**Background**

A rental firm hires out duct cleaning equipment to building maintenance crews. It needs a tracked duct cleaning robot: a tethered crawler that brushes the inside of rectangular ventilation ducts while a separate extractor draws the dust away. The units change hands weekly. Crews who don't know them carry them up ladders, drag them out by the tether and lean on them.

**Goals**

- Brush floor, roof and side walls of standard ducts 300 to 500 mm high and 400 mm wide or more, in as many passes as that takes.
- Bristle tips run at 4 m/s or faster and press on the roof with 10 N.
- Drive both ways at 5 m/min or more, turn on the spot, and pull 40 N of tether drag.
- In the dark, the operator sees the way ahead, the way back and the brushing itself.
- The firm changes worn brushes with a hand key, without opening any sealed space.

**Constraints**

- 100 units a year.
- Enters through an opening 400 mm wide and 300 mm high in the duct's end; bristles may bend.
- One person lifts it: 12 kg at most, without tether.
- Runs from the firm's control box outside the duct: 24 V, 15 A, with motor controls, monitor and emergency stop. Its 15 m tether ends in a keyed 19-pin circular plug, whose panel socket needs a 20 mm hole.
- No damage from 200 N upward on a carrying point, 200 N on the tether, or 60 N downward on the brush.
- With power cut, the robot stays put on a 10 degree slope and the brush doesn't drop.
- A hand caught beneath the brush, or beneath whatever carries it, can push it off without power.
- Dry dust, up to 40 °C. Dust stays out of drives and electrics.

**Design reasoning**

**What the duct asks for**

A roof at 500 mm and a floor at 0 must both meet the bristles of a machine that enters under 300 mm. At 8.7 kg the robot weighs 85 N, so 40 N of pull needs a friction of 40/85 = 0.47 under the tracks. The brush end weighs about 20 N at the brush axis, and roof pressure adds 10 N. With the brush resting on the floor the tracks bear only 85 - 20 = 65 N, and the same pull needs 40/65 = 0.62.

**How the brush gets from floor to roof**

| Choice | Option | At the brief's limits | Result |
|---|---|---|---|
| Brush | Whisk turning about the duct's length | Must reach √(200² + 250²) = 320 mm to a corner of a 400 x 500 duct, yet work under a roof of 300 | Out |
| | Crosswise roller, 190 mm | Lies flat on floor and roof | Taken |
| Carrier | Single upright column | The axis moves from 95 to 405 mm. A 310 stroke over a hull floor at 24 makes 334, before guide overlap | Too high for the opening |
| | Swinging arm, 377 mm | 63 degrees carry the axis from 82 to 444 mm | Taken |
| Lift | Self-locking gearmotor on the pivot | Drives the arm down: 18 N m / 0.18 m = 100 N on a hand, which can't push it off | Out |
| | Screw that only pushes up | The arm comes down by its weight | Taken |

The arm can't be much shorter. Right down, with the idlers in mid slot, the rollers pass the belts by 7.6 mm.

**Brush head**

Rollers sit on both sides of the arm, and their inner tufts splay 8 mm toward it. Outside them, 355 mm tufts splay outward to 395 mm overall, for walls and corners. An 80 W motor gives 0.65 N m at 1000 rpm, and a 2:1 bevel pair makes 500 rpm and about 1.2 N m. The tips run at π x 0.19 x 500/60 = 5.0 m/s. On the floor the brush needs 20 N x 0.5 x 0.095 m = 0.95 N m.

**A lift that can't press down**

With a level arm the lift needs (20 + 10) N x 0.377 m = 11.3 N m. The motor's 0.6 N m on a Tr12 x 3 screw gives about 450 N at 36% efficiency. The link stands upright near mid travel, so a level slider couldn't push it directly. A bell crank between them turns the push upward. Over the whole travel 450 N gives at least 21 N m before joint friction; I rate it at 18.

The crank's lever has one flank, and the arm's weight keeps it on the slider's pins. Lowered onto a hand over the hatch, the arm bears 20 x 0.377/0.18 = 42 N and lifts off freely. The screw locks itself, so there is no brake.

With 60 N on the brush plus its own weight, the screw holds about 575 N. The double-row thrust bearing has a static rating of 2.6 kN.

**Tracks**

Each side has a 2.5 N m worm gearmotor and a 38-tooth pulley of 60.5 mm pitch radius: 2.5/0.0605 = 41 N. The 40 N haul takes half of that. Turning on the spot takes about 11 N a side at a friction of 0.5. At 16 rpm the speed is 16 x 0.38 = 6.1 m/min.

The belt runs 43 mm beyond the gearbox face. A separate shaft in two 6001 bearings therefore carries its tension, and an Oldham coupling passes only torque. Polyethylene rails carry the belt between the pulleys. The lower rail's lips stand 26 mm apart round a 25 mm belt and guide it in turns.

**Pieces and processes at 100 a year**

Nothing here repays a mould or press tool, so shapes come from sheet, bar and rod.

| Pieces | Material | Process and what it asks |
|---|---|---|
| Pan, lid, hatch, deck housing, lift plates, forearm | Aluminium 5052-H32, 1.52 and 1.9 mm | Laser, fold; one to six straight bends |
| Side plates, arm cheeks, links | 5052-H32, 3.04 mm | Laser; fitted holes reamed |
| Hull walls | 6061-T6, 6.35 mm, pocketed to 2.3 | Milled; full-thickness edges take M3 threads |
| Seats, housings, brush head | 6061-T6 | Milled; related bores in one set-up |
| Hubs, pulley halves, barrels | 6061-T6 | Turned; pulley grooves milled |
| Rails | HDPE | Routed, milled |
| Drive shafts, lead screw, brush shaft | Steel C45 | Turned; flats and keyways milled |
| Bell-crank levers | 450 HB wear steel | Laser, reamed |
| Slider | Phosphor bronze | Milled, thread cut |
| Arm dowels, pivot pin | Stainless 303 | Turned |
| Handles | Mild steel rod, 7.94 mm | Bent cold |
| Gaskets, wipers, shutters | Foam, felt, PET | Laser |

Bought: motors, bevel gears, belts, bearings, seals, bushes, guide rods, cameras, lamps, switches, brushes, glands and socket.

**Keeping dust out**

Foam frames under lid and hatch are squeezed from 1.5 to 1 mm on steel rings. The lift's two links pass through slots in the lid, each covered by a felt-backed shutter that slides with its link. Lip seals close the brush head. The brush motor and its plug sit outside them in the open forearm, and still need a dust-tight version or a cover.

**Leads**

One board under the hatch shares out the tether's cores. Motor peaks of 1.2 + 1.2 + 9 + 2 A and a separate 1 A line for cameras and lamps make 14.4 A. Camera and lamp plugs don't fit the motors' sockets. The brush lead runs inside the arm, with a plug in the forearm so that the head comes off. Each motor carries an 80 °C thermal switch.

**Assembly and service**

1. Pan, walls, socket and board.
2. Drives, rails, pulleys, belts and side plates.
3. Lift unit on the bench, then into the deck; the arm goes on the deck.
4. Deck onto hull, deck camera and lamp, plugs, hatch. The hatch's side screws sit on its slope, since the camera and lamp stand over its flat part.
5. Brushes last, the rollers with their splayed end toward the arm. One M5 screw a side releases them.

**Check against the brief**

| Target | Result |
|---|---|
| Roof at 500 mm | Met: rollers reach 444 + 95 = 539 |
| Floor | Met: 13 mm of bristle left for pressure and wear. With the idlers set more than 7 mm forward, the bristles brush the belts there, so the idlers' slots must stop them 7 mm ahead of the middle |
| 400 mm duct, side walls | To be tested; see below |
| Tip speed; roof pressure | Met: 5.0 m/s; 18 N m against 11.3, or 14 once the lift has its spring |
| 5 m/min, turning | Met: 6.1; 41 N a side against 11. A 400 mm duct is too narrow for a full turn |
| 40 N pull | Motors 83 N; grip to be tested. At a friction of 0.5 it is 43 N with the brush raised, but missed with the brush resting on the floor: 0.5 x 65 = 33 N. The belts need a back with more grip |
| Sight | Missed in part: the way back and the brushing are lit and seen, but the rollers hide the way ahead while their axis is below about 250 mm. The operator must raise the brush to look, and ducts lower than about 345 mm leave no room for that. A second lit camera must look ahead from the brush head, between the rollers; its socket pins and weight have to be worked out |
| Brush change | Met: hex key, seals untouched |
| Opening 400 x 300 | Met: 324 wide over the hub discs, about 221 high, tufts aside |
| 12 kg | Met at 8.7 kg; adding up the pieces suggests 9.9, to be weighed |
| 24 V, 15 A, socket | Met: 14.4 A |
| 200 N on a handle | Rod 67 MPa, yielding at 235; deck sheet to be tested |
| 200 N on the tether | Anchor 160 MPa at its screw holes, against 205 for stainless 304; pan to be tested |
| 60 N on the brush | Shaft 83 MPa with the load at one end, where C45 bears 340; arm and lift to be proof loaded |
| Holding without power | Screw locks, since its 36% efficiency is under 50%; worms to be tested on the slope |
| Hand beneath | Met at the brush (20 N) and over the hatch (42 N). Missed nearer the pivot, where it takes more: 20 x 0.377/0.05 = 151 N at 50 mm. A bellows from arm to deck must keep hands out there; its folded height has to be worked out |
| Dust, 40 °C | Missed at the brush motor and its plug, which need a dust-tight version or a cover; the rest to be tested |

Weak spots, the second to be mended:

- The rollers leave a strip between them for a second pass, and in a 400 mm duct the robot can shift only 76 mm from wall to wall. Straight tufts would leave a strip of 76 and no margin. Splayed, they leave 76 - 2 x 8 = 60 mm, and 16 for steering. Driven centrally there, the long tufts stop 2.5 mm short of each wall.
- Upward, the lift pushes and locks. A hand against the roof needs the operator to lower the arm. A preloaded spring in the lift must hold 14 N m, a quarter more than roof pressure needs, and yield above that, so that a hand can press the arm down; its travel, end stop and place have to be worked out.
- A hand on a handle needs 25 mm beside the arm. The wrist screws' heads stand 3 mm out from the cheek, so 25 mm from handle to cheek would leave only 22 with the arm right down. The handles stand 29 mm from the cheek, which leaves 26. The deck camera and lamp, with under 3 mm to the deck's sides, can't move out as well, so their posts stand ahead of the handles' front legs. The barrels reach 67 mm ahead of the deck's sides, where crews can lean on them; to be tested.
- Like plugs of the same voltage can be swapped, so every motion is tested before the brushes go on.

The model that follows lacks the camera on the brush head, the bellows, the lift's spring, the belts with more grip, the shorter idler slots and the brush motor's dust protection. All six hold up its release.

design.py (build123d, millimetres) builds the pieces and their assembly, and ends with product, the parts list, where each made piece names the folder of its shop programs. Its other words: bodies: what moves as one, the first standing still; joins: how the copies of a body hold; joints: a tree, each at 0 in the pose drawn; loops: pins that close a linkage; couples: gears, screws, belts and cables; followers: pushed along until they touch; rolls: how it runs on the floor; cables: drawn only; order: each copy with the way it comes from, and how far; show: about six seconds of the product at work; along: threaded on before the wire is fixed; bends: pressed aside as the other moves; yearly: how many are made in a year; spec: the ratings, loads, sizes and flows of such a product; drives: what moves each axis; tools: tool points with their payload. Part 1 of 4:

FILE: design.py
"""Tracked duct cleaning robot: two belt tracks, a lifting arm and a pair of crosswise brushes."""

import math

from build123d import *


# ---- Stock, screws and standard parts ----
SHEET, PAN_T = 1.9, 1.52  # folded pieces, and the pan; their inside bend radius too
PLATE = 3.04  # side plates, arm cheeks, links, rockers
LEAD_IN = 0.5  # chamfer of bores and shaft ends
RUN = 0.04  # running clearance, taken off the shaft
PRESS = 0.03  # seats of dowels are so much under size
END_PLAY = 0.3  # left along a shaft or pin for the tolerances of what is stacked on it
PITCH = {2: 0.4, 3: 0.5, 4: 0.7, 5: 0.8, 6: 1}
TAP_DRILL = {2: 1.6, 3: 2.5, 4: 3.3, 5: 4.2, 6: 5}
CLEAR = {2: 2.4, 3: 3.4, 4: 4.5, 5: 5.5, 6: 6.6}
KEY_AF = {2: 1.5, 3: 2, 4: 2.5, 5: 3, 6: 4}
CAP_HEAD = {2: 3.8, 3: 5.5, 4: 7, 5: 8.5}  # ISO 4762
BUTTON_HEAD = {3: 5.7, 4: 7.6, 5: 9.5, 6: 10.5}  # ISO 7380
SUNK_HEAD = 2.24  # ISO 10642, in thread diameters
E_CLIP = {5: (11, 0.7), 6: (12, 0.7), 10: (20, 1.2)}  # DIN 6799: outside and thickness, by groove diameter
CLIP_PLAY, PIN_END = 0.05, 1.5
AXLE_D, BEARING_D, BEARING_W = 12, 28, 8  # bearing 6001-2RS
BEARING_SEAT = BEARING_D - 0.01  # M7
KEY_W, KEY_SEAT, KEY_TOP = 4, 2.5, 7.8  # DIN 6885: width, depth in the shaft, reach in the hub
DOWEL_D, DOWEL_L, DOWEL_SOCKET = 3, 8, 4.5
THREAD = {3: 8.5, 4: 10, 5: 12, 6: 13}  # usual depth of a blind thread
SHORT_THREAD = {3: 6.5, 4: 8}
SIDES = (-1, 1)  # near, far

# ---- Tracks ----
WHEELBASE, AXLE_Z = 235, 64
TENSION_TRAVEL = 15  # of the idler, each way
HULL_Y, TRACK_GAP = 97, 37  # hull wall's outer face; from there to the side plate
PLATE_Y, TRACK_Y = HULL_Y + TRACK_GAP, HULL_Y + TRACK_GAP / 2
BELT_PITCH, BELT_TEETH, BELT_W = 10, 85, 25  # double-sided T10, ISO 17396
BELT_TOOTH = (5.3, 3.5, 2.5)  # root, tip, height
BELT_LAND, BELT_BACK = 0.92, 1.02  # inside and outside the cords
BELT_RISE = 6  # of the upper run, over its rail
PULLEY_TEETH, PULLEY_D = 38, 119.1  # T10
PITCH_R = PULLEY_TEETH * BELT_PITCH / (2 * math.pi)
GROOVE_W, GROOVE_DEPTH, GROOVE_FLANK, GROOVE_R = 6.6, 3.4, 25, 1.7  # T10 groove
PULLEY_FACE, PULLEY_FLANGE_D, PULLEY_FLANGE_T = 13, 124, 2.5
PULLEY_FLARE = 15  # the flanges stand over the belt's back, 2 clear of the floor, and flare to lead it in
PULLEY_DISH_D, PULLEY_WEB = 109, 2
HUB_PILOT_D, HUB_FLANGE_D, HUB_FLANGE_T, HUB_BOLT_R, HUB_NOSE_D = 34, 52, 6, 21.5, 19.5
HUB_BOLTS = [(HUB_BOLT_R * math.cos(a), HUB_BOLT_R * math.sin(a)) for a in (math.radians(45 + 90 * k) for k in range(4))]

PLATE_END_R, PLATE_SPAN = 46, 230  # round ends and the distance of their centres
PLATE_TOP, PLATE_KEEL = 68, 57  # above and below the axles
PLATE_RAISED_X, PLATE_CORNER = (4, 232), 10
SLOT_W = 12.3
SPACER_X, SPACER_Z = (63, 167), (19, 111)
SPACERS = [(x, z) for z in SPACER_Z for x in SPACER_X]
SPACER_D, SPACER_COLLAR_D, SPACER_THREAD = 10, 12, 12
RAIL_W, RAIL_L, RAIL_BACK_L, RAIL_BACK, RAIL_NOSE, RAIL_HOLE = 12.7, 140, 114, 8, 4, 10.2
SHOE_W, SHOE_L, SHOE_T, SHOE_BOSS, SHOE_BLEND = TRACK_GAP - 0.4, 134, 6, (7, 3), 5.5  # the lower rail fills the gap from hull to side plate
SHOE_LIP, SHOE_LIP_L, SHOE_RAMP, SHOE_FLARE, SHOE_CORNER = 5, 122, 6, (12, 2), 3  # its two lips guide the belt's ground run
SPACER_COLLAR = (TRACK_GAP - RAIL_W - 0.1) / 2
RAIL_X = sum(SPACER_X) / 2
BELT_INSIDE_R = PITCH_R - BELT_LAND - BELT_TOOTH[2]
UPPER_RAIL_FACE = round(AXLE_Z + BELT_INSIDE_R + BELT_RISE - SPACER_Z[1], 1) - 0.1  # from the spacers to the running face
LOWER_RAIL_FACE = round(SPACER_Z[0] - AXLE_Z + BELT_INSIDE_R, 1) - 0.1

CUP_D, CUP_SPIGOT_D, CUP_EYE_D, CUP_L, CUP_PROUD = 34, 24, 19, 9.5, 0.5
CUP_PRESS = 0.05
OUTER_BEARING_Y = PLATE_Y - 2 - BEARING_W
TRACK_MOTOR_Y = 72.3  # its mounting face
WORM_BOX, WORM_END, WORM_CAN = (58, 40, 33), 18, (31.5, 52)  # gearbox, shaft to its end, motor
WORM_HOLES = [(x, z) for x in (-13, 35) for z in (-15, 15)]
MOTOR_SHAFT_D, MOTOR_FLAT = 8, 7  # all three kinds of gear motor
TRACK_SHAFT_L, TRACK_SHAFT_FLAT = 15, 12
HOUSING_SPIGOT_D, HOUSING_BORE_D, HOUSING_CORNER = 32, 25, 4
HOUSING_WINDOW, HOUSING_WINDOW_X = (16, 20), 27
OLDHAM_D, TENON_W, TENON_H, TENON_PLAY = 23, 6, 3, 0.1  # Oldham coupling: motor dog, cross disc and the drive shaft's flange
DOG_L, DOG_SCREW_AT, CROSS_DISC_T, CROSS_DISC_BORE, SLOT_LEAD_IN, DRIVE_FLANGE_T = 13.5, 5.5, 8, 9, 0.3, 3
SHOULDER_D, SHOULDER_L = 16, 0.6  # bears on a bearing's inner ring alone
DOG_Y = TRACK_MOTOR_Y + TRACK_SHAFT_L - DOG_L  # its tenon is flush with the end of the motor's shaft
CROSS_DISC_Y = DOG_Y + DOG_L - TENON_H + END_PLAY
DRIVE_SHAFT_Y = CROSS_DISC_Y + CROSS_DISC_T + END_PLAY - TENON_H
INNER_BEARING_Y = DRIVE_SHAFT_Y + TENON_H + DRIVE_FLANGE_T + SHOULDER_L
DRIVE_SHAFT_END, DRIVE_KEY_Y, DRIVE_KEY_L = OUTER_BEARING_Y + BEARING_W - 0.4, 114, 16
IDLER_HUB_L, IDLER_HUB_BORE = 31, 24
IDLER_Y = TRACK_Y - IDLER_HUB_L / 2
IDLER_SPIGOT, IDLER_FOOT_D, IDLER_END = (10, 4), 24, 136.5
BLOCK_X, BLOCK_H, BLOCK_T = (-37, 23), 22.2, 12.7  # tension block; it shuts the wall's slot wherever a taut belt sets it
BLOCK_BEVEL = 5  # clears the nose's lip
TENSION_DROP, TENSION_THREAD = 9, 12  # tension screw under the axle

# ---- Hull ----
WALL, WALL_WEB, WALL_CORNER, EAR_R, EAR_BLEND = 6.35, 2.3, 3, 8, 4
WALL_Y = HULL_Y - WALL
FLOOR_Z, DECK_Z, TAIL_X, NOSE_X = 24, 118.5, -50, 279  # the nose stays clear of the lowered brush motor
TAIL_BILGE, NOSE_BILGE, TAIL_Z, NOSE_Z, LIP = 20, 14, 86, 63, 13  # lower chamfers, tops of the end walls, their lips
HULL_LINE = [(TAIL_X + DECK_Z - TAIL_Z, DECK_Z), (TAIL_X, TAIL_Z), (TAIL_X, FLOOR_Z + TAIL_BILGE), (TAIL_X + TAIL_BILGE, FLOOR_Z),
             (NOSE_X - NOSE_BILGE, FLOOR_Z), (NOSE_X, FLOOR_Z + NOSE_BILGE), (NOSE_X, NOSE_Z), (NOSE_X - DECK_Z + NOSE_Z, DECK_Z)]
SKIN_Y = HULL_Y + 1.5  # pan, gasket and lid stand out past the walls
EDGE_SCREW_Y, EDGE_THREAD = HULL_Y - WALL / 2, 7.5
PAN_SCREW_X, LID_SCREW_X, SLOPE_SCREW, TAIL_SCREW_Z = (-18, 35, 115, 200, 250), -4, 20, 65
HATCH_SCREWS = (20, 66)  # up the nose's slope, clear of the deck camera and lamp, which stand over the hatch's flat part
WALL_POCKETS = [[(45, 37), (111, 37), (111, 103), (45, 103)], [(117, 37), (200, 37), (200, 103), (117, 103)],
                [(206, 80), (246, 80), (219, 107), (206, 107)], [(206, 37), (262, 37), (262, 49), (206, 49)],
                [(-12, 86), (39, 86), (39, 107), (-12, 107)], [(-37, 46), (-21, 46), (-21, 84), (-37, 84)]]
POCKET_R = 5.2
GASKET, GASKET_GAP, GASKET_W = 1.5, 1, 10  # foam: free, squeezed, wide
GASKET_BUTT = 0.15  # the lid's and the hatch's gasket each reach so far past the seam's middle, and their holes grip the rings by as much
GASKET_STOP = (6, 3.1)  # shim rings in its holes, which the covers are screwed down on
SEAM_X, SEAM_GAP, SILL, SILL_SCREWS = 202, 0.5, (19.05, 4.76), (10, 70)  # between the lid and the hatch over the board
LID_BEND_R = WALL_CORNER + GASKET_GAP
SILL_L = 2 * WALL_Y - 0.8  # it comes down between the walls
LID_UNDER = DECK_Z + GASKET_GAP
LID_TOP = LID_UNDER + SHEET
PORT_Z = 65
TETHER_Y, TETHER_D, REAR_CAMERA_Y, REAR_CAMERA_D, REAR_LAMP_Y, REAR_LAMP_D = -58, 20, 50, 16, 75, 10
ANCHOR_W, ANCHOR_H, ANCHOR_OUT, ANCHOR_Z, ANCHOR_SCREWS, ANCHOR_EYE = 34, 20, 18, 60, 20, 6
CLINCH_HOLE, STANDOFF_HOLE, STANDOFF_L = 5.4, 4.2, 8  # self-clinching M4 nut and M3 standoff
BOARD, BOARD_X, BOARD_HOLES = (50, 144, 1.6), 238, (42, 68)
BOARD_Z = FLOOR_Z + STANDOFF_L
BOARD_POSTS = [(BOARD_X + i * BOARD_HOLES[0] / 2, j * BOARD_HOLES[1]) for i in SIDES for j in (-1, 0, 1)]
PLUGS = {"power": (0, -57), "signal": (-9, -46), "front camera": (14, -46), "near track": (-15, -37), "rear switch": (-15, -28), "front switch": (1, -28),
         "lift": (-10, 16), "brush": (-13, 26), "far track": (-15, 37), "arm camera": (12, 37), "rear camera": (-14, 47), "front lamp": (12, 47),
         "rear lamp": (-15, 57)}  # sockets on the board, from its middle
PLUG_Z = BOARD_Z + BOARD[2] + 8
GROMMET_HOLE, GROMMET_BORE, GROMMET_D, GROMMET_LIP, GROMMET_SKIN = 16, 12, 21, 2, 0.8
ARM_LEAD_D, POD_LEAD_D, SLIT = 6, 4, 0.1
P_CLIP_W, P_CLIP_T, P_CLIP_REACH, P_CLIP_END, P_CLIP_Y = 10, 1.2, 11, 16, 6  # hold the arm's two leads clear of the lift
THERMAL_SWITCH, THERMAL_LEADS, BAND, BAND_LOCK = (20, 7.5, 3.6), 4, (4.6, 0.3), (7, 6, 2.5)  # one is strapped to each motor's can
THERMAL_AT = {"track": 70, "lift": 66, "brush": 56}  # its middle, from the motor's shaft or face
THERMAL_LEAN = 60  # the lift motor's lies to the far side, clear of the arm's leads

# ---- Deck ----
DECK_HOUSING_X, DECK_HOUSING_TOP_X, DECK_HOUSING_Z = (41, 191), (57, 175), 172
DECK_HOUSING_Y, DECK_HOUSING_FLANGE, DECK_HOUSING_BAY = SKIN_Y, 14, (66, 88)  # its sides stand on the hull walls
DECK_FOOT, DECK_FOOT_RELIEF, DECK_SCREW_OUT = (10.5, 10), 2, 6  # four feet, screwed through the lid into the walls, take the handles' pull
DECK_WINDOW, DECK_WINDOW_AT = (108, 23), (115, 150)
DECK_FLOOR_TOP = LID_TOP + SHEET
HANDLE_D, HANDLE_X, HANDLE_TOP, HANDLE_R, HANDLE_THREAD = 7.94, (90, 156), 184, 12, 12
HANDLE_Y = 61  # one handle on each side of the arm, with a finger's gap of 25 (ISO 13854) to its wrist screws at every lift
POD_Y, POD_Z = 78, 152  # its place across the deck
POD_D, POD_TAIL_D, POD_X = 32, 22, (120, 169, 243)  # end of the tail, shoulder, mouth; the post stands ahead of the handle's front leg
POD_THREAD, POD_BORE, POD_MODULE_L = 28, 23, 56  # the last: the module's bore behind the bezel's seat
GLAND_THREAD, GLAND_PITCH, GLAND_DEPTH, GLAND_L = 12, 1.5, 8, 19
POST_T, POST_SCREWS = 7.94, 12
POST_X = POD_X[1] - POST_T / 2
LENS_SEAT, LENS_TAPPED, LENS_PITCH = 11, 7.5, 1  # in all three barrels
O_RING, O_RING_GAP = 1.5, 1.15  # between the seat's floor and the bezel's nose, both turned: 23% of squeeze
WINDOW_T, WINDOW_LEDGE, WINDOW_BOND = 2, 1.5, 0.15  # bonded flush into the bezel's face, where its thickness touches no seal
BEZEL_T, BEZEL_RELIEF, BEZEL_NOSE = 5, 2, 3.5
MODULE_PLAY, MODULE_SCREW_AT = 0.1, 5  # set screw under each barrel, behind the bezel's seat
MODULE_FACE, MODULE_NOSE, LENS_D, REFLECTOR_D = 0.6, 2.8, 8, 20  # a module's face lies so far inside the mouth
POD_GROMMET_Y = 76
GROMMETS = [(4, 0), (52, 0), (52, -POD_GROMMET_Y), (52, POD_GROMMET_Y)]

# ---- Arm ----
PIVOT, BRUSH_AT, LINK_TOP = (27, 135), (372, 288), (90, 234)
LIFT_RANGE = (-32, 31)  # 8 below to 55 above level; the rollers meet the floor at -30, and 13 of bristle are left for bending and wear
LIFT_STOP = 32.5  # the arm can be raised by hand at any time, as far as this
ARM_Y = 25  # inner face of the cheeks
PIVOT_D, FOOT_R = 10, 12
LUG, LUG_SCREWS, LUG_CORNER, PIVOT_BUSH = (30, 11, 12.7), 21, 8, (10, 12, 10, 18)  # length, height over the pin, width
LUG_Y = ARM_Y - 1.1 - LUG[2] / 2
KNEE, KNEE_R, BACK_ANGLE, BACK_R = (3.5, 184), 18, 36, 350
FOOT_FRONT, THROAT, THROAT_R, BELLY_ANGLE, BELLY_R = (41, 139), (54, 178), 30, 31.5, 150
FOREARM_ANGLE, FOREARM_UNDER, FOREARM_TOP = 19, 22, 58  # heights over the brush motor's axis
CHEEK_END, FOREARM_SPAN, FOREARM_WEB_FROM = -199, (-266, 28), -204  # along the forearm, from the brush axis
WRIST_EYE, WRIST_EYE_D, WRIST_SCREWS = (-238, 38), 20, [(-257, 33), (-219, 43)]
WRIST_DOWEL, PIVOT_DOWEL = (6, 4.2, 4.7, 9), (7, 5.2, 7, 10.5)  # hollow dowels round the wrist and pivot screws: shank, bore, length, flange
DOWEL_FLANGE, DOWEL_PLAY, PIVOT_SOCKET = 1, 0.02, 4.5
STAY_AT, STAY_D = (-90, 47), 7  # keeps the forearm's sides apart
GUIDE_U, GUIDE_V, GUIDE_WINDOW = -169, 40, (14, 18)
LOOM_WINDOW, LOOM_WINDOW_AT = (38, 13), (-120, 41)
GUIDE, GUIDE_SCREWS, GUIDE_BORE, GUIDE_THROAT = (22.2, 25.4, 28), 15, 6, 5
BRUSH_PLUG, BRUSH_PLUG_U = (20, 13, 5.2), -147  # in-line plug ahead of the guide, so that the head comes off
CHEEK_SLOT, CHEEK_SLOT_AT, CHEEK_SLOT_ANGLE, TIE_HOLES = (17, 6), (74, 222), 30, [(101, 241), (105, 231)]
BAR_T, KNEE_BAR_AT, ARM_BAR_AT, ARM_BAR_H, BAR_SCREWS = 9.52, 24, 64, 19.05, 10  # along the back, from the knee
BAR_NOTCH = 26
COVER_T, COVER_FROM_Z, COVER_TO, COVER_SCREWS, COVER_THREAD = 1.21, 166, 72, 22, 6
CAMERA_AT, CAMERA_ANGLE, CAMERA_D, CAMERA_L = (105, 268), 28, 28, 49
CAMERA_THREAD, CAMERA_BORE, CAMERA_MODULE_L, CAMERA_FLAT, CAMERA_SCREWS, CAMERA_LEAD = 24, 19, 10, 13.4, (13, 23), 7
CAMERA_GLAND, CAMERA_GLAND_DEPTH = (10, 1, 13, 14), 6.5  # thread, pitch, hexagon, length
LED_RING, LED = 13.8, (2.6, 2.6)  # round the arm camera's lens
HOOD_D, HOOD_BORE, HOOD_EYE, HOOD_RIM, HOOD_LEDGE, HOOD_SKIRT = 10.6, 8.6, 7, 12, 0.5, 2.6  # parts the lens's window from that of the diodes
WRIST_SPAN, WRIST_H, WRIST_CHANNEL = (-10, 41), 30, (30, 25)  # wrist block, along the camera
INNER_Y = ARM_Y - SHEET

# ---- Lift ----
LINK_W, LINK_PIN_D, LINK_PIN_HEAD = 18, 6, (10, 1.5)
LINK_SLEEVE_D, ROCKER_PIN_HEAD = 9, (12, 1.5)
LINK_BUSH = (6, 8, 4, 12)  # bore, outside, length, flange
LINK_Y = ARM_Y - END_PLAY - 1 - PLATE  # inner face of a link
LINK_SLOT_X, LINK_SLOT_W = (76, 114), 4.6
SHUTTER, SHUTTER_PLAY, LINK_WAIST = (68, 16, 1), 0.35, (6, 18)  # slides over each slot with its link
WIPER_T, WIPER_GAP, WIPER_GRIP = 3, 2.6, 0.3  # the felt under it: free, squeezed, and drawn into the link on each side
KEEPER, KEEPER_X, KEEPER_POCKET = (103, 22, 6.35), 94.5, (89, 16.6, 3.3)  # clamps both on the lid
KEEPER_WINDOW, KEEPER_SCREWS, KEEPER_SCREW_Y = (44, 8, 3.3), 96, 24
ROCKER_AT, LINK_FOOT, SCREW_Z = (27, 98), (LINK_TOP[0], 74), 50
ROCKER_Y, ROCKER_R, ROCKER_EYE_R = LINK_Y - END_PLAY - 1 - PLATE, 14, 8
LEVER_W, LEVER_FLANK, HORN_R = 8, (40, 60), 5  # the rocker's lever at its tip, its working flank from the axis, and its stop under the lid
ROCKER_SPIGOT_D, ROCKER_SCREWS, ROCKER_PIN_D, ROCKER_BUSH = 14, 21, 8, (8, 10, 10, 15)
FRAME_Y, FRAME_FOOT = 34.5, 31  # inner face and lower edge of the lift plates
FLANGE_X, FLANGE_Y, HANGER = (9, 166), 11.5, (156, 20)  # their flanges under the lid, and the screw at the front of each
FRAME_WINDOW, FRAME_WINDOW_AT = (56, 30), (84, 90)
LIFT_BLOCK_H, LIFT_BLOCK_SCREWS = (17, 23), (-11, 17)  # below and above the screw
END_BLOCK_T, END_BLOCK_BOSS, MOTOR_SEAT_T = 13.5, 44, 9.53  # beside its boss the end block is as thin as the motor seat, and clears the rear switch
END_BLOCK_X, MOTOR_SEAT_X = -21.5, 104  # the faces that look at each other
THRUST_BEARING, THRUST_EYE, THRUST_KEEPERS = (8, 22, 11), 17, 14.2  # double-row angular contact bearing 30/8-2RS: C0 2.6 kN, for 900 N at most
STEADY_BEARING, STEADY, STEADY_UNDER, STEADY_EYE = (8, 16, 5), (8, 26, 33), 10.5, 14  # bearing 688-2RS at the motor's end, in a block that floats on the rods
STEADY_SEAT = STEADY_BEARING[1] - 0.01  # M7
ROD_D, ROD_PLAY, ROD_L, ROD_Y, ROD_UP, ROD_SOCKET = 8, 0.03, 135, 7, 16, 5  # they take the levers' side load, and bend 0.14 under it at the motor's rated torque
SLIDER, SLIDER_UNDER, TRUNNION_D, TRUNNION_L, TRUNNION_DEPTH = (22.2, 32, 33), 10.5, 6, 30, 8
ENTRY_W = 10  # the trunnions come up behind the levers, through a notch in each lift plate
LEAD_D, LEAD_PITCH, LEAD_ROOT, LEAD_TIP, LEAD_X = 12, 3, 8.5, 0.96, (-14, 72.5)  # Tr12 x 3, ISO 2904
NUT_BORE, NUT_ROOT, NUT_TIP = 9, 12.5, 1.1  # its nut
LEAD_COLLAR, LEAD_END_X, LEAD_FLAT = (11, 3), 88.5, 10
COUPLING_D, COUPLING_L, COUPLING_SCREW_AT, COUPLING_NOSE_D = 19, 11.6, 4.6, 10.5  # each half of the lift's Oldham coupling
COUPLING_X = LEAD_X[1] + STEADY_BEARING[2]
COUPLING_DISC_X = COUPLING_X + COUPLING_L - TENON_H + END_PLAY
COUPLING_END_X = COUPLING_DISC_X + CROSS_DISC_T + END_PLAY - TENON_H + COUPLING_L
LIFT_MOTOR = dict(d=36, gear=33, can=57, boss=22, circle=28, screw=3, deep=7, shaft=20, flat=15)
SWITCH, SWITCH_HOLES, SWITCH_FOOT, SWITCH_TAGS, SWITCH_SET = (19.8, 10.2, 6.4), 9.5, 2.9, (-8, 0.8, 8), 1  # it can be set so far each way
PLUNGER_OFF, PLUNGER_FREE, PLUNGER_PRESS, PLUNGER_STROKE = 2.5, 8.9, 0.85, 1  # it switches at 0.5

# ---- Brush head ----
BRUSH_MOTOR = dict(d=42, gear=32, can=70, boss=25, circle=32, screw=4, deep=8, shaft=22, flat=17)
BRUSH_MOTOR_COVER = (44, 5)
HEAD_R, HEAD_BORE, HEAD_PINION_BORE, HEAD_EAR_V, HEAD_EAR_U, HEAD_EAR_R = 26, 38, 22, 32, 20, 6
ADAPTER_T, ADAPTER_EYE, ADAPTER_RECESS, ADAPTER_SCREWS, ADAPTER_DOWELS = 6.35, 19, 2.8, (42, 36), 42
CAP_BOLT_R, CAP_FLANGE_T, CAP_BOSS_D, CAP_EYE, HEAD_BEARING_Y = 22.5, 4, 30, 19, 17
CAP_BOLTS = [(CAP_BOLT_R * math.cos(a), CAP_BOLT_R * math.sin(a)) for a in (math.radians(120 * k) for k in range(3))]
SEAL_D, SEAL_W, SEAL_Y = 22, 7, 27  # lip seal 12 x 22 x 7
BEVEL_MODULE, BEVEL_TEETH, BEVEL_FACE, BEVEL_PLAY = 1, (18, 36), 6, 0.14
PINION_HUB, PINION_SCREW_U, WHEEL_Y, WHEEL_HUB_D, WHEEL_KEY_L = (16.5, 29), -23.5, 7, 19.5, 8
MOTOR_SHOULDER_D, PINION_SHIM = 10, (14, 8, 0.5)  # on the motor shaft's shoulder; it is picked to set the pinion's back within 0.05
SHAFT_COLLAR_D, BRUSH_SEAT_D, SHAFT_FLAT, SHAFT_RAMP = 15, 10, 9, 3  # bearings and seals pass freely over the brushes' seats, and ride up the ramps
CORE_Y, SWEEP_Y, DISC_Y = 38, 144, 156  # the long tufts run outside the tracks
SHAFT_END = DISC_Y + END_PLAY
CORE_D, SWEEP_D, BRUSH_HUB_D, DISC_D, DISC_T = 190, 355, 44, 45, 5.5
CORE_ROWS, CORE_TUFTS, SWEEP_TUFTS = 10, 24, 12
CORE_SPLAY = 6.9  # of the innermost tufts, whose tips stand 8 past the hub toward the arm and leave a strip of 60 between the rollers
SWEEP_SPLAY = (2, 16)  # outward, so that the tips stand 35 past the hub discs and sweep the duct's walls and corners
BRUSH_PHASE, SWEEP_PHASE = -180 / BEVEL_TEETH[1], 180 / SWEEP_TUFTS


# ---- Places worked out from the sizes ----
def polar(start, length, angle):
    return start[0] + length * math.cos(math.radians(angle)), start[1] + length * math.sin(math.radians(angle))


def heading(a, b):
    return math.degrees(math.atan2(b[1] - a[1], b[0] - a[0]))


def less(a, b):
    return a[0] - b[0], a[1] - b[1]


def meet(a, angle_a, b, angle_b):
    """Where the line through a meets the line through b."""
    return polar(a, math.dist(a, b) * math.sin(math.radians(angle_b - heading(a, b))) / math.sin(math.radians(angle_b - angle_a)), angle_a)


def inset(points, gap):
    """An open line moved to its left by gap."""
    ways = [heading(a, b) for a, b in zip(points, points[1:])]
    corners = [meet(polar(p, gap, u + 90), u, polar(p, gap, v + 90), v) for p, u, v in zip(points[1:], ways, ways[1:])]
    return [polar(points[0], gap, ways[0] + 90), *corners, polar(points[-1], gap, ways[-1] + 90)]


def on_forearm(u, v):
    return polar(polar(BRUSH_AT, u, FOREARM_ANGLE), v, FOREARM_ANGLE + 90)


def on_back(along, depth):
    return polar(polar(KNEE, along, BACK_ANGLE), depth, BACK_ANGLE - 90)


def link_top(lift):
    return polar(PIVOT, math.dist(PIVOT, LINK_TOP), heading(PIVOT, LINK_TOP) + lift)


def rocker_turn(lift):
    """The rocker's turn for a turn of the arm."""
    crank, span = math.dist(ROCKER_AT, LINK_FOOT), math.dist(ROCKER_AT, link_top(lift))
    return heading(ROCKER_AT, link_top(lift)) - math.degrees(math.acos((crank**2 + span**2 - LINK_L**2) / (2 * crank * span))) - heading(ROCKER_AT, LINK_FOOT)


def link_edge(lift):
    """The point of the link's edge that lies in the shutter at this lift: the more the link leans, the narrower it is there, so that it always fills the shutter's slot."""
    foot = polar(ROCKER_AT, math.dist(ROCKER_AT, LINK_FOOT), heading(ROCKER_AT, LINK_FOOT) + rocker_turn(lift))
    lean = math.radians(abs(heading(foot, link_top(lift)) - 90))
    return (LINK_W * math.cos(lean) - SHUTTER[2] * math.sin(lean)) / 2, (SHUTTER_Z + SHUTTER[2] / 2 - foot[1]) / math.cos(lean)


LINK_L = LINK_TOP[1] - LINK_FOOT[1]
SHUTTER_Z = LID_TOP + WIPER_GAP
ROCKER_RANGE = [rocker_turn(a) for a in LIFT_RANGE]
LEVER, LEVER_LEAN, LEVER_SWING = ROCKER_AT[1] - SCREW_Z, -sum(ROCKER_RANGE) / 2, (ROCKER_RANGE[1] - ROCKER_RANGE[0]) / 2
SLIDER_X = ROCKER_AT[0] + LEVER * math.tan(math.radians(LEVER_LEAN))
STROKE = 2 * LEVER * math.tan(math.radians(LEVER_SWING))
SWITCHES = [(ROCKER_AT[0] + way * (STROKE / 2 + TRUNNION_D / 2 - PLUNGER_PRESS + PLUNGER_FREE), SCREW_Z - way * PLUNGER_OFF, way) for way in SIDES]
SWITCH_SCREWS = [(x, z + k * SWITCH_HOLES / 2) for x, z, _ in SWITCHES for k in SIDES]
FRAME_SCREWS = [(x, SCREW_Z + up) for x in (END_BLOCK_X - END_BLOCK_T + MOTOR_SEAT_T / 2, MOTOR_SEAT_X + MOTOR_SEAT_T / 2) for up in LIFT_BLOCK_SCREWS]
LUG_HOLES = [(PIVOT[0] + k * LUG_SCREWS / 2, side * LUG_Y) for side in SIDES for k in SIDES]
POST_HOLES = [(POST_X, side * POD_Y + k * POST_SCREWS / 2) for side in SIDES for k in SIDES]
HANDLE_HOLES, HANGER_HOLES = [(x, side * HANDLE_Y) for side in SIDES for x in HANDLE_X], [(HANGER[0], side * HANGER[1]) for side in SIDES]
SILL_HOLES = [(i * SILL_SCREWS[0] / 2, j * SILL_SCREWS[1] / 2) for i in SIDES for j in SIDES]
LINK_SLOTS = [(sum(LINK_SLOT_X) / 2, side * (LINK_Y + PLATE / 2)) for side in SIDES]
KEEPER_HOLES = [(KEEPER_X + k * KEEPER_SCREWS / 2, side * KEEPER_SCREW_Y) for side in SIDES for k in SIDES]
BAR_HOLES = [on_back(KNEE_BAR_AT, BAR_T / 2), on_back(ARM_BAR_AT, BAR_T / 2), on_back(ARM_BAR_AT, BAR_T / 2 + BAR_SCREWS)]
WRIST_AT = polar(CAMERA_AT, CAMERA_FLAT, CAMERA_ANGLE - 90)
WRIST_HOLES = [polar((0, 0), math.dist(WRIST_AT, p), heading(WRIST_AT, p) - CAMERA_ANGLE) for p in (on_forearm(*s) for s in WRIST_SCREWS)]
ADAPTER_HOLES = [(i * ADAPTER_SCREWS[0] / 2, j * ADAPTER_SCREWS[1] / 2) for i in SIDES for j in SIDES]
# Screws into the walls' edges: the place on the edge and the way out of it
PAN_SCREWS = [((x, FLOOR_Z + PAN_T), -90) for x in PAN_SCREW_X] + [((TAIL_X + PAN_T, TAIL_SCREW_Z), 180), ((NOSE_X - PAN_T, AXLE_Z - TENSION_DROP), 0)]
LID_SCREWS = [((LID_SCREW_X, DECK_Z), 90), (polar(HULL_LINE[1], SLOPE_SCREW, 45), 135)] + [(polar(HULL_LINE[6], s, 135), 45) for s in HATCH_SCREWS]
DECK_SCREWS = [((x + k * DECK_SCREW_OUT, DECK_Z), 90) for x, k in zip(DECK_HOUSING_X, SIDES)]
ROOF_SCREWS = LID_SCREWS + DECK_SCREWS
# Outer lines of the folded pieces
PAN_LINE = [polar(HULL_LINE[1], LIP, 45), *HULL_LINE[1:7], polar(HULL_LINE[6], LIP, 135)]
ROOF_LINE, GASKET_LINE = [inset(HULL_LINE[6:] + HULL_LINE[:2], -gap) for gap in (GASKET_GAP + SHEET, GASKET)]
HATCH_LINE, LID_LINE = [*ROOF_LINE[:2], (SEAM_X + SEAM_GAP / 2, LID_TOP)], [(SEAM_X - SEAM_GAP / 2, LID_TOP), *ROOF_LINE[2:]]
HATCH_GASKET_LINE, LID_GASKET_LINE = [*GASKET_LINE[:2], (SEAM_X - GASKET_BUTT, DECK_Z + GASKET)], [(SEAM_X + GASKET_BUTT, DECK_Z + GASKET), *GASKET_LINE[2:]]
ANCHOR_LINE = [(-ANCHOR_OUT, 0), (0, 0), (0, ANCHOR_H)]
DECK_HOUSING_HALF = [(DECK_HOUSING_Y, LID_TOP), (DECK_HOUSING_Y, DECK_HOUSING_Z), (DECK_HOUSING_Y - DECK_HOUSING_FLANGE, DECK_HOUSING_Z)]
DECK_HOUSING_LINE = [(-y, z) for y, z in DECK_HOUSING_HALF[::-1]] + DECK_HOUSING_HALF
LIFT_PLATE_LINES = {side: [(side * y, z) for y, z in ((FRAME_Y + SHEET, FRAME_FOOT), (FRAME_Y + SHEET, LID_UNDER), (FLANGE_Y, LID_UNDER))][::side] for side in SIDES}
COVER_LINE = inset([on_back(COVER_TO, 0), KNEE, (KNEE[0], COVER_FROM_Z)], -COVER_T)
FOREARM_LINE = [(ARM_Y, FOREARM_UNDER), (ARM_Y, FOREARM_TOP), (-ARM_Y, FOREARM_TOP), (-ARM_Y, FOREARM_UNDER)]


FLIP = Rot(180, 0, 0)


def at(origin, z, x=None):
    return Location(Plane(origin, x_dir=x, z_dir=z))


def outward(side, x, y, z):
    """A place on that side of the robot, its z pointing away from the middle."""
    return at((x, side * y, z), (0, side, 0), (1, 0, 0))


def inward(side, x, y, z):
    return outward(side, x, y, z) * FLIP


def upright(x, y, z):
    """A place for a piece drawn in side view, its z pointing to the near side."""
    return Location((x, y, z), (90, 0, 0))


def slanted(point, y, angle):
    """A place in side view whose z points along the angle."""
    return at((point[0], y, point[1]), (math.cos(math.radians(angle)), 0, math.sin(math.radians(angle))), (0, 1, 0))


def pitched(point, angle):
    """A place on the middle plane whose x points along the angle."""
    return Location((point[0], 0, point[1]), (0, -angle, 0))


# ---- Sketches and features that several pieces share ----
def stepped(outside, inside=(), start=0, edge=LEAD_IN):
    """Half section of a turned piece from its steps (diameter, length), outside and inside, with each outer corner chamfered."""
    def run(steps):
        points, z = [], start
        for d, length in steps:
            points += [(d / 2, z), (d / 2, z + length)]
            z += length
        return points
    ring = run(outside) + run(inside or [(0, sum(length for _, length in outside))])[::-1]
    points = []
    for a, b, c in zip(ring[-1:] + ring, ring, ring[1:] + ring[:1]):
        size = min(edge, 0.4 * math.dist(a, b), 0.4 * math.dist(b, c))
        outer = b[0] > 0 and math.sin(math.radians(heading(b, c) - heading(a, b))) > 0.5
        points += [polar(b, size, heading(b, a)), polar(b, size, heading(b, c))] if outer else [b]
    with BuildSketch(Plane.XZ, mode=Mode.PRIVATE) as half:
        Polygon(*points, align=None)
    return half.sketch


def folded(plane, line, t=SHEET, r=SHEET):
    """Section of a folded sheet from its outer line, which turns left at each bend."""
    inner = inset(line, t)
    with BuildSketch(plane, mode=Mode.PRIVATE) as section:
        with BuildLine():
            FilletPolyline(*line, radius=r + t)
            FilletPolyline(*inner, radius=r)
            Line(line[0], inner[0])
            Line(line[-1], inner[-1])
        make_face()
    return section.sketch


def corner(sketch, *points):
    return [sketch.vertices().sort_by_distance((*p, 0))[0] for p in points]


def tapered_bar(a, ra, b, rb):
    """Two round ends and the straight flanks between them."""
    way, flare = heading(a, b), math.degrees(math.acos((ra - rb) / math.dist(a, b)))
    with BuildSketch(mode=Mode.PRIVATE) as bar:
        with BuildLine():
            ThreePointArc(polar(a, ra, way + flare), polar(a, ra, way + 180), polar(a, ra, way - flare))
            Line(polar(a, ra, way - flare), polar(b, rb, way - flare))
            ThreePointArc(polar(b, rb, way - flare), polar(b, rb, way), polar(b, rb, way + flare))
            Line(polar(b, rb, way + flare), polar(a, ra, way + flare))
        make_face()
    return bar.sketch


def hole_shape(*steps, point=True):
    """The room that a drill leaves under z = 0: steps of (diameter, depth), and its point."""
    points, z = [(0, 0)], 0
    for d, depth in steps:
        points += [(d / 2, -z), (d / 2, -depth)]
        z = depth
    with BuildPart(mode=Mode.PRIVATE) as hole:
        with BuildSketch(Plane.XZ):
            Polygon(*points, (0, -z - 0.3 * d * point), align=None)
        revolve(axis=Axis.Z)
    return hole.part


def tapped(d, depth):
    """A blind thread, drilled three pitches deeper."""
    return hole_shape((d, depth), (TAP_DRILL[d], depth + 3 * PITCH[d]))


def reamed(d, depth):
    """A blind reamed hole with the drilled end under it."""
    return hole_shape((d, depth), (round(d, 1) - 0.2, depth + 0.6))


def rims(part, d):
    return part.edges().filter_by(GeomType.CIRCLE).filter_by(lambda e: abs(e.radius - d / 2) < 0.001)


def clip_groove(d, z):
    """Half section of the groove for a DIN 6799 clip, from z upward."""
    with BuildSketch(Plane.XZ, mode=Mode.PRIVATE) as groove:
        with Locations((d / 2, z)):
            Rectangle(d, E_CLIP[d][1] + CLIP_PLAY, align=(Align.MIN, Align.MIN))
    return groove.sketch


STANDING = (Align.CENTER, Align.CENTER, Align.MIN)
HANGING = (Align.CENTER, Align.CENTER, Align.MAX)


# ---- Hull ----
def wall_screws(side):
    return [at((-side * x, z, WALL / 2), (-side * math.cos(math.radians(way)), math.sin(math.radians(way)), 0)) for (x, z), way in PAN_SCREWS + ROOF_SCREWS]


def hull_wall(side):
    """A wall seen from outside, its inner face on z = 0; the far one has its nose toward -x."""
    def seen(x, z):
        return -side * x, z
    inner = inset(HULL_LINE[1:7], PAN_T)
    outline = [HULL_LINE[0], polar(HULL_LINE[1], PAN_T * math.sqrt(2), 45), *inner[1:-1], polar(HULL_LINE[6], PAN_T * math.sqrt(2), 135), HULL_LINE[7]]
    with BuildPart() as wall:
        with BuildSketch() as face:
            Polygon(*[seen(*p) for p in outline][::-side], align=None)
            fillet(face.vertices(), WALL_CORNER)
            with Locations(*[seen(x, SPACER_Z[0] + EAR_R) for x in SPACER_X]):
                SlotCenterToCenter(2 * EAR_R, 2 * EAR_R, rotation=90)  # ears for the lower spacers
            fillet(corner(face, *[seen(x + k * EAR_R, FLOOR_Z + PAN_T) for x in SPACER_X for k in SIDES]), EAR_BLEND)
            with Locations(seen(WHEELBASE, AXLE_Z)):
                SlotCenterToCenter(2 * TENSION_TRAVEL, IDLER_SPIGOT[0] + 0.2, mode=Mode.SUBTRACT)
        extrude(amount=WALL)
        with BuildSketch(Plane.XY.offset(WALL_WEB)) as pockets:
            for pocket in WALL_POCKETS:
                Polygon(*[seen(*p) for p in pocket][::-side], align=None)
            fillet(pockets.vertices(), POCKET_R)
        extrude(amount=WALL, mode=Mode.SUBTRACT)
        with Locations((0, AXLE_Z)):
            Hole(HOUSING_SPIGOT_D / 2)
        with Locations(*[seen(x, AXLE_Z + z) for x, z in WORM_HOLES]):
            Hole(CLEAR[4] / 2)
        with Locations(*[seen(*p) for p in SPACERS]):
            Hole(CLEAR[5] / 2)
        with Locations(*wall_screws(side)):
            add(tapped(3, EDGE_THREAD), mode=Mode.SUBTRACT)
    return wall.part


def make_near_wall():
    return hull_wall(-1)


def make_far_wall():
    return hull_wall(1)


def make_hull_pan():
    bend = 2 * PAN_T * math.tan(math.radians(22.5))
    with BuildPart() as pan:
        extrude(folded(Plane.XZ, PAN_LINE, PAN_T, PAN_T), amount=SKIN_Y, both=True)
        with Locations(*[(x, side * SKIN_Y, z - bend) for x, z in (HULL_LINE[1], HULL_LINE[6]) for side in SIDES]):
            Box(3 * LIP, 2 * (SKIN_Y - WALL_Y + 0.3), 2 * LIP, align=STANDING, mode=Mode.SUBTRACT)  # the lips lie between the walls
        with BuildSketch(Plane.XY.offset(FLOOR_Z)):
            with Locations(*[(x, side * SKIN_Y) for x in SPACER_X for side in SIDES]):
                RectangleRounded(2 * (EAR_R + EAR_BLEND) + 1, 2 * (SKIN_Y - WALL_Y + 0.5), 1)  # notches for the ears
            with Locations(*BOARD_POSTS):
                Circle(STANDOFF_HOLE / 2)
        extrude(amount=SHEET, mode=Mode.SUBTRACT)
        with Locations(*[slanted(p, side * EDGE_SCREW_Y, way) for p, way in PAN_SCREWS for side in SIDES]):
            Hole(CLEAR[3] / 2, 2 * SHEET)
        with BuildSketch(Plane.YZ.offset(TAIL_X)):
            for y, d in ((TETHER_Y, TETHER_D), (REAR_CAMERA_Y, REAR_CAMERA_D), (REAR_LAMP_Y, REAR_LAMP_D)):
                with Locations((y, PORT_Z)):
                    Circle(d / 2 + 0.15)
            with Locations(*[(k * ANCHOR_SCREWS / 2, ANCHOR_Z + ANCHOR_H - 7) for k in SIDES]):
                Circle(CLINCH_HOLE / 2)
        extrude(amount=SHEET, mode=Mode.SUBTRACT)
        with Locations(*[slanted((NOSE_X, AXLE_Z - TENSION_DROP), side * (WALL_Y - BLOCK_T / 2), 0) for side in SIDES]):
            Hole(CLEAR[5] / 2, 2 * SHEET)
    return pan.part


def link_slots():
    with BuildSketch(mode=Mode.PRIVATE) as slots:
        with Locations(*LINK_SLOTS):
            RectangleRounded(LINK_SLOT_X[1] - LINK_SLOT_X[0], LINK_SLOT_W, 1)
    return slots.sketch


def roof_sheet(line):
    """What the lid and the hatch share: one bend, and the holes for the walls and the sill."""
    with BuildPart(mode=Mode.PRIVATE) as sheet:
        extrude(folded(Plane.XZ, line, r=LID_BEND_R), amount=SKIN_Y, both=True)
        with Locations(*[slanted(p, side * EDGE_SCREW_Y, way) for p, way in ROOF_SCREWS for side in SIDES], *[Pos(SEAM_X + x, y, LID_TOP) for x, y in SILL_HOLES]):
            Hole(CLEAR[3] / 2, 2 * SHEET)
    return sheet.part


def make_hatch():
    """Opens the nose, for the board and every plug, while the deck stays on."""
    return roof_sheet(HATCH_LINE)


def make_sill():
    """Lies under the seam, its top on z = 0, and stays with the lid."""
    with BuildPart() as sill:
        Box(SILL[0], SILL_L, SILL[1], align=HANGING)
        with Locations(*SILL_HOLES):
            Hole(3 / 2)
    return sill.part


def make_lid():
    with BuildPart() as lid:
        add(roof_sheet(LID_LINE))
        with BuildSketch(Plane.XY.offset(LID_UNDER)):
            add(link_slots())
            with Locations(*LUG_HOLES, *POST_HOLES, *HANDLE_HOLES, *HANGER_HOLES):
                Circle(CLEAR[4] / 2)
            with Locations(*KEEPER_HOLES):
                Circle(CLEAR[3] / 2)
            with Locations(*GROMMETS):
                Circle(GROMMET_HOLE / 2)
        extrude(amount=SHEET, mode=Mode.SUBTRACT)
    return lid.part


def cover_gasket(line, opening):
    """A closed frame, stuck under its cover and lifted off with it; it seals on both walls, a lip of the pan and one half of the sill."""
    with BuildPart() as gasket:
        extrude(folded(Plane.XZ, line, GASKET, WALL_CORNER), amount=SKIN_Y, both=True)
        extrude(folded(Plane.XZ, inset(opening, -2 * GASKET), 3 * GASKET, WALL_CORNER - GASKET), amount=SKIN_Y - GASKET_W, both=True, mode=Mode.SUBTRACT)
        with Locations(*[slanted(p, side * EDGE_SCREW_Y, way) for p, way in ROOF_SCREWS for side in SIDES], *[Pos(SEAM_X + x, y, DECK_Z) for x, y in SILL_HOLES]):
            Hole(GASKET_STOP[0] / 2 - GASKET_BUTT, 2 * GASKET)
    return gasket.part


def make_lid_gasket():
    return cover_gasket(LID_GASKET_LINE, [(SEAM_X - GASKET_W, DECK_Z), HULL_LINE[0], polar(HULL_LINE[1], LIP - 2, 45)])


def make_hatch_gasket():
    return cover_gasket(HATCH_GASKET_LINE, [polar(HULL_LINE[6], LIP - 2, 135), HULL_LINE[7], (SEAM_X + GASKET_W, DECK_Z)])


def make_tether_anchor():
    with BuildPart() as anchor:
        extrude(folded(Plane.XZ, ANCHOR_LINE), amount=ANCHOR_W / 2, both=True)
        fillet(anchor.edges().filter_by(Axis.Z).group_by(Axis.X)[0], ANCHOR_EYE)
        fillet(anchor.edges().filter_by(Axis.X).group_by(Axis.Z)[-1], 3)
        with Locations((-ANCHOR_OUT + ANCHOR_EYE, 0)):
            Hole(ANCHOR_EYE / 2, 2 * SHEET)
        with Locations(*[slanted((0, ANCHOR_H - 7), k * ANCHOR_SCREWS / 2, 0) for k in SIDES]):
            Hole(CLEAR[4] / 2, 2 * SHEET)
    return anchor.part


def make_board():
    with BuildPart() as board:
        with BuildSketch():
            RectangleRounded(*BOARD[:2], 2)
            with GridLocations(*BOARD_HOLES, 2, 3):
                Circle(1.6, mode=Mode.SUBTRACT)
        extrude(amount=BOARD[2])
    return board.part

# ---- Tracks ----
def make_side_plate():
    (x0, x1), c = PLATE_RAISED_X, PLATE_CORNER
    shoulders = [(x0, PLATE_TOP - c), (x0 + c, PLATE_TOP), (x1 - c, PLATE_TOP), (x1, PLATE_TOP - c)]
    keel = [(x1 - c, -PLATE_KEEL), (x0 + c, -PLATE_KEEL)]
    with BuildPart() as plate:
        with BuildSketch() as face:
            Polygon((x0, 0), (x0 - c, 2 * c - PLATE_KEEL), *keel[::-1], (x1 + c, 2 * c - PLATE_KEEL), (x1, 0), *shoulders[::-1], align=None)
            fillet(corner(face, *shoulders, *keel), c)
            with Locations((PLATE_SPAN / 2, 0)):
                SlotCenterToCenter(PLATE_SPAN, 2 * PLATE_END_R)
            fillet(corner(face, *[(x, k * PLATE_END_R) for x in PLATE_RAISED_X for k in SIDES]), 2)
            with Locations((WHEELBASE, 0)):
                SlotCenterToCenter(2 * TENSION_TRAVEL, SLOT_W, mode=Mode.SUBTRACT)
        extrude(amount=PLATE)
        Hole(CUP_SPIGOT_D / 2)
        with Locations(*[(x, z - AXLE_Z) for x, z in SPACERS]):
            Hole(CLEAR[5] / 2)
    return plate.part


def make_plate_spacer():
    with BuildPart() as spacer:
        revolve(stepped([(SPACER_COLLAR_D, SPACER_COLLAR), (SPACER_D, TRACK_GAP - SPACER_COLLAR)], [(TAP_DRILL[5], TRACK_GAP)], edge=0.3), Axis.Z)
        with Locations((0, 0, 0), (0, 0, TRACK_GAP - SPACER_THREAD)):
            Cylinder(5 / 2, SPACER_THREAD, align=STANDING, mode=Mode.SUBTRACT)
    return spacer.part


def make_rail_spacer():
    """The lower spacers have no collar, since their rail fills the gap."""
    with BuildPart() as spacer:
        revolve(stepped([(SPACER_D, TRACK_GAP)], [(TAP_DRILL[5], TRACK_GAP)], edge=0.3), Axis.Z)
        with Locations((0, 0, 0), (0, 0, TRACK_GAP - SPACER_THREAD)):
            Cylinder(5 / 2, SPACER_THREAD, align=STANDING, mode=Mode.SUBTRACT)
    return spacer.part


def make_upper_rail():
    """Its running face lies toward +y; its ends are cut away to clear the pulleys."""
    half, heel, face = RAIL_L / 2, RAIL_BACK_L / 2, UPPER_RAIL_FACE
    with BuildPart() as rail:
        with BuildSketch() as side:
            Polygon((-heel, -RAIL_BACK), (heel, -RAIL_BACK), (half, face - RAIL_NOSE - 2), (half, face), (-half, face), (-half, face - RAIL_NOSE - 2), align=None)
            fillet(side.vertices(), RAIL_NOSE)
        extrude(amount=RAIL_W)
        with Locations(*[(x - RAIL_X, 0) for x in SPACER_X]):
            Hole(RAIL_HOLE / 2)
    return rail.part


def shoe_wall(side):
    """One wall of the lower rail's channel, as (x, z): as wide as the pulleys between their flanges, and flared at both mouths."""
    (run, flare), end = SHOE_FLARE, SHOE_LIP_L / 2
    return [(x, SHOE_W / 2 + side * (PULLEY_FACE + out)) for x, out in ((-end, flare), (run - end, 0), (end - run, 0), (end, flare))]


def make_lower_rail():
    """A shoe with its running face toward +y, a lip on each side of the belt, and a boss for each spacer."""
    face, half, lip, hole, (boss, heel) = LOWER_RAIL_FACE, SHOE_L / 2, SHOE_LIP_L / 2, SPACER_X[1] - RAIL_X, SHOE_BOSS
    back = [(hole - boss, face - SHOE_T), (hole - boss, -boss), (hole + heel, -boss), (half, face - SHOE_T)]
    sole = [(half, face), (lip, face), (lip - SHOE_RAMP, face + SHOE_LIP)]
    radii = [*[SHOE_BLEND] * 3, SHOE_CORNER, SHOE_CORNER, SHOE_BLEND, SHOE_CORNER]
    with BuildPart() as rail:
        with BuildSketch():
            with BuildLine():
                FilletPolyline(*back, *sole, *[(-x, y) for x, y in (back + sole)[::-1]], radius=radii + radii[::-1], close=True)
            make_face()
        extrude(amount=SHOE_W)
        with Locations(*[(k * hole, 0) for k in SIDES]):
            Hole(RAIL_HOLE / 2)
        with BuildSketch(Plane.XZ.offset(-face)):
            Polygon((-half, 0), *shoe_wall(-1), (half, 0), (half, SHOE_W), *shoe_wall(1)[::-1], (-half, SHOE_W), align=None)
        extrude(amount=-SHOE_LIP, mode=Mode.SUBTRACT)
    return rail.part


def pulley_groove():
    def flank(depth):
        return PULLEY_D / 2 - depth, GROOVE_W / 2 - depth * math.tan(math.radians(GROOVE_FLANK))
    (xo, yo), (xi, yi) = flank(-4), flank(GROOVE_DEPTH)
    with BuildSketch(mode=Mode.PRIVATE) as groove:
        Polygon((xi, -yi), (xo, -yo), (xo, yo), (xi, yi), align=None)
        fillet(groove.vertices().group_by(Axis.X)[0], GROOVE_R)
    return groove.sketch


def make_pulley_half():
    """Two of these, web to web, make a flanged pulley."""
    with BuildPart() as half:
        revolve(stepped([(PULLEY_D, PULLEY_FACE), (PULLEY_FLANGE_D, PULLEY_FLANGE_T)],
                        [(HUB_PILOT_D, PULLEY_WEB), (PULLEY_DISH_D, PULLEY_FACE + PULLEY_FLANGE_T - PULLEY_WEB)], edge=0.3), Axis.Z)
        with BuildSketch(Plane.XZ):
            root, reach = (PULLEY_D / 2, PULLEY_FACE), PULLEY_FLANGE_D - PULLEY_D
            Polygon(root, polar(root, reach, 0), polar(root, reach, PULLEY_FLARE), align=None)
        revolve(axis=Axis.Z, mode=Mode.SUBTRACT)
        with BuildSketch():
            with PolarLocations(0, PULLEY_TEETH):
                add(pulley_groove())
        extrude(amount=PULLEY_FACE, mode=Mode.SUBTRACT)
        with Locations(*HUB_BOLTS):
            Hole(CLEAR[4] / 2)
        with Locations((HUB_BOLT_R, 0)):
            Hole(DOWEL_D / 2)
    return half.part


def make_drive_hub():
    """Its z = 0 is the middle of the track."""
    start, end = INNER_BEARING_Y + BEARING_W - TRACK_Y, OUTER_BEARING_Y - TRACK_Y
    with BuildPart() as hub:
        revolve(stepped([(HUB_NOSE_D, -start - PULLEY_WEB - 1), (HUB_PILOT_D - RUN, 2 * PULLEY_WEB + 1), (HUB_FLANGE_D, HUB_FLANGE_T), (HUB_NOSE_D, end - PULLEY_WEB - HUB_FLANGE_T)],
                        [(AXLE_D, end - start)], start, 0.3), Axis.Z)
        Box(KEY_TOP, KEY_W, -2 * start, align=(Align.MIN, Align.CENTER, Align.CENTER), mode=Mode.SUBTRACT)
        with Locations(*HUB_BOLTS):
            Hole(4 / 2)
        with Locations((HUB_BOLT_R, 0)):
            Hole((DOWEL_D - PRESS) / 2)
    return hub.part


def make_idler_hub():
    half = IDLER_HUB_L / 2
    with BuildPart() as hub:
        revolve(stepped([(HUB_PILOT_D - RUN, half + PULLEY_WEB), (HUB_FLANGE_D, HUB_FLANGE_T), (HUB_PILOT_D, half - PULLEY_WEB - HUB_FLANGE_T)],
                        [(BEARING_SEAT, BEARING_W), (IDLER_HUB_BORE, IDLER_HUB_L - 2 * BEARING_W), (BEARING_SEAT, BEARING_W)], -half), Axis.Z)
        with Locations(*HUB_BOLTS):
            Hole(4 / 2)
        with Locations((HUB_BOLT_R, 0)):
            Hole((DOWEL_D - PRESS) / 2)
    return hub.part


def tenon_outline(turn, play=0):
    """A strip across the Oldham coupling, which reaches past its rim."""
    with BuildSketch(mode=Mode.PRIVATE) as strip:
        Rectangle(OLDHAM_D + 2 * TENON_W, TENON_W - play, rotation=turn)
    return strip.sketch


def beside_tenon(plane, turn):
    with BuildSketch(plane, mode=Mode.PRIVATE) as waste:
        Circle(OLDHAM_D / 2 + 1)
        add(tenon_outline(turn, TENON_PLAY), mode=Mode.SUBTRACT)
    return waste.sketch


def make_motor_dog():
    """Is fixed on the flat of the track motor's shaft, on the bench; its tenon runs along x."""
    with BuildPart() as dog:
        revolve(stepped([(OLDHAM_D, DOG_L)], [(MOTOR_SHAFT_D, DOG_L)]), Axis.Z)
        extrude(beside_tenon(Plane.XY.offset(DOG_L), 0), amount=-TENON_H, mode=Mode.SUBTRACT)
        with Locations(at((0, 0, DOG_SCREW_AT), (1, 0, 0))):
            Cylinder(5 / 2, OLDHAM_D, align=STANDING, mode=Mode.SUBTRACT)
    return dog.part


def cross_disc_blank(d):
    return stepped([(d, CROSS_DISC_T)], [(CROSS_DISC_BORE, CROSS_DISC_T)], edge=SLOT_LEAD_IN)


def slotted_disc(d):
    """Slides on both tenons, and so takes up 0.5 of offset and the end play between a motor and its shaft."""
    with BuildPart() as disc:
        revolve(cross_disc_blank(d), Axis.Z)
        for z, turn in ((0, 0), (CROSS_DISC_T - TENON_H, 90)):
            with BuildSketch(Plane.XY.offset(z)):
                add(tenon_outline(turn))
            extrude(amount=TENON_H, mode=Mode.SUBTRACT)
        mouths = disc.edges().filter_by(GeomType.LINE).group_by(Axis.Z)
        chamfer(mouths[0] + mouths[-1], SLOT_LEAD_IN)
    return disc.part


def make_cross_disc():
    return slotted_disc(OLDHAM_D)


def make_drive_shaft():
    """Its flange is the outer half of the Oldham coupling; the tenon runs along y."""
    length = DRIVE_SHAFT_END - DRIVE_SHAFT_Y
    with BuildPart() as shaft:
        revolve(stepped([(OLDHAM_D, TENON_H + DRIVE_FLANGE_T), (SHOULDER_D, SHOULDER_L), (AXLE_D, DRIVE_SHAFT_END - INNER_BEARING_Y)]), Axis.Z)
        extrude(beside_tenon(Plane.XY, 90), amount=TENON_H, mode=Mode.SUBTRACT)
        with Locations((0, 0, length)):
            add(tapped(5, THREAD[5]), mode=Mode.SUBTRACT)
        with BuildSketch(Plane.YZ.offset(AXLE_D / 2 - KEY_SEAT)):
            with Locations((0, DRIVE_KEY_Y - DRIVE_SHAFT_Y)):
                SlotOverall(DRIVE_KEY_L + 0.2, KEY_W, rotation=90)
        extrude(amount=KEY_W, mode=Mode.SUBTRACT)
    return shaft.part


def make_bearing_housing():
    """Stands between the track motor (z = 0) and the hull wall; its spigot carries the inner bearing through the wall."""
    body, length = WALL_Y - TRACK_MOTOR_Y, INNER_BEARING_Y + BEARING_W - TRACK_MOTOR_Y
    with BuildPart() as housing:
        with BuildSketch():
            with Locations((WORM_BOX[0] / 2 - WORM_END, 0)):
                RectangleRounded(*WORM_BOX[:2], HOUSING_CORNER)
            with Locations((HOUSING_WINDOW_X, 0)):
                RectangleRounded(*HOUSING_WINDOW, POCKET_R, mode=Mode.SUBTRACT)
        extrude(amount=body)
        Cylinder((HOUSING_SPIGOT_D - RUN) / 2, length, align=STANDING)
        with Locations((0, 0, length)):
            CounterBoreHole(HOUSING_BORE_D / 2, BEARING_SEAT / 2, BEARING_W)
        chamfer(housing.edges().group_by(Axis.Z)[-1], LEAD_IN)
        with Locations(*WORM_HOLES):
            Hole(CLEAR[4] / 2)
    return housing.part


def make_axle_cup():
    """The drive shaft's outer bearing floats in it, and places the side plate before that is screwed tight; z = 0 is the plate's inner face."""
    floor = PLATE_Y - OUTER_BEARING_Y - BEARING_W - END_PLAY
    with BuildPart() as cup:
        revolve(stepped([(CUP_D, CUP_L), (CUP_SPIGOT_D + CUP_PRESS, PLATE + CUP_PROUD)], [(BEARING_D, CUP_L - floor), (CUP_EYE_D, floor + PLATE + CUP_PROUD)], -CUP_L), Axis.Z)
    return cup.part


def make_idler_axle():
    """Hollow, for the lock bolt; z = 0 is the hull wall's outer face."""
    (spigot, depth), foot, length = IDLER_SPIGOT, IDLER_Y - HULL_Y, IDLER_END - HULL_Y
    with BuildPart() as axle:
        revolve(stepped([(spigot, depth), (IDLER_FOOT_D, foot - SHOULDER_L), (SHOULDER_D, SHOULDER_L), (AXLE_D, length - foot)], [(CLEAR[6], depth + length)], -depth, 0.3), Axis.Z)
        revolve(clip_groove(10, foot + IDLER_HUB_L + END_PLAY), Axis.Z, mode=Mode.SUBTRACT)
    return axle.part


def make_tension_block():
    """The lock bolt's thread is at the origin; the tension screw runs under it."""
    (back, front), top = BLOCK_X, (BLOCK_H - TENSION_DROP) / 2
    with BuildPart() as block:
        with BuildSketch() as side:
            with Locations((back, top)):
                Rectangle(front - back, BLOCK_H, align=(Align.MIN, Align.MAX))
            chamfer(corner(side, (front, top)), BLOCK_BEVEL)
        extrude(amount=BLOCK_T / 2, both=True)
        Hole(6 / 2)
        with Locations(at((back, -TENSION_DROP, 0), (-1, 0, 0))):
            add(hole_shape((CLEAR[5], front - back - TENSION_THREAD)), mode=Mode.SUBTRACT)
            Hole(5 / 2)
    return block.part
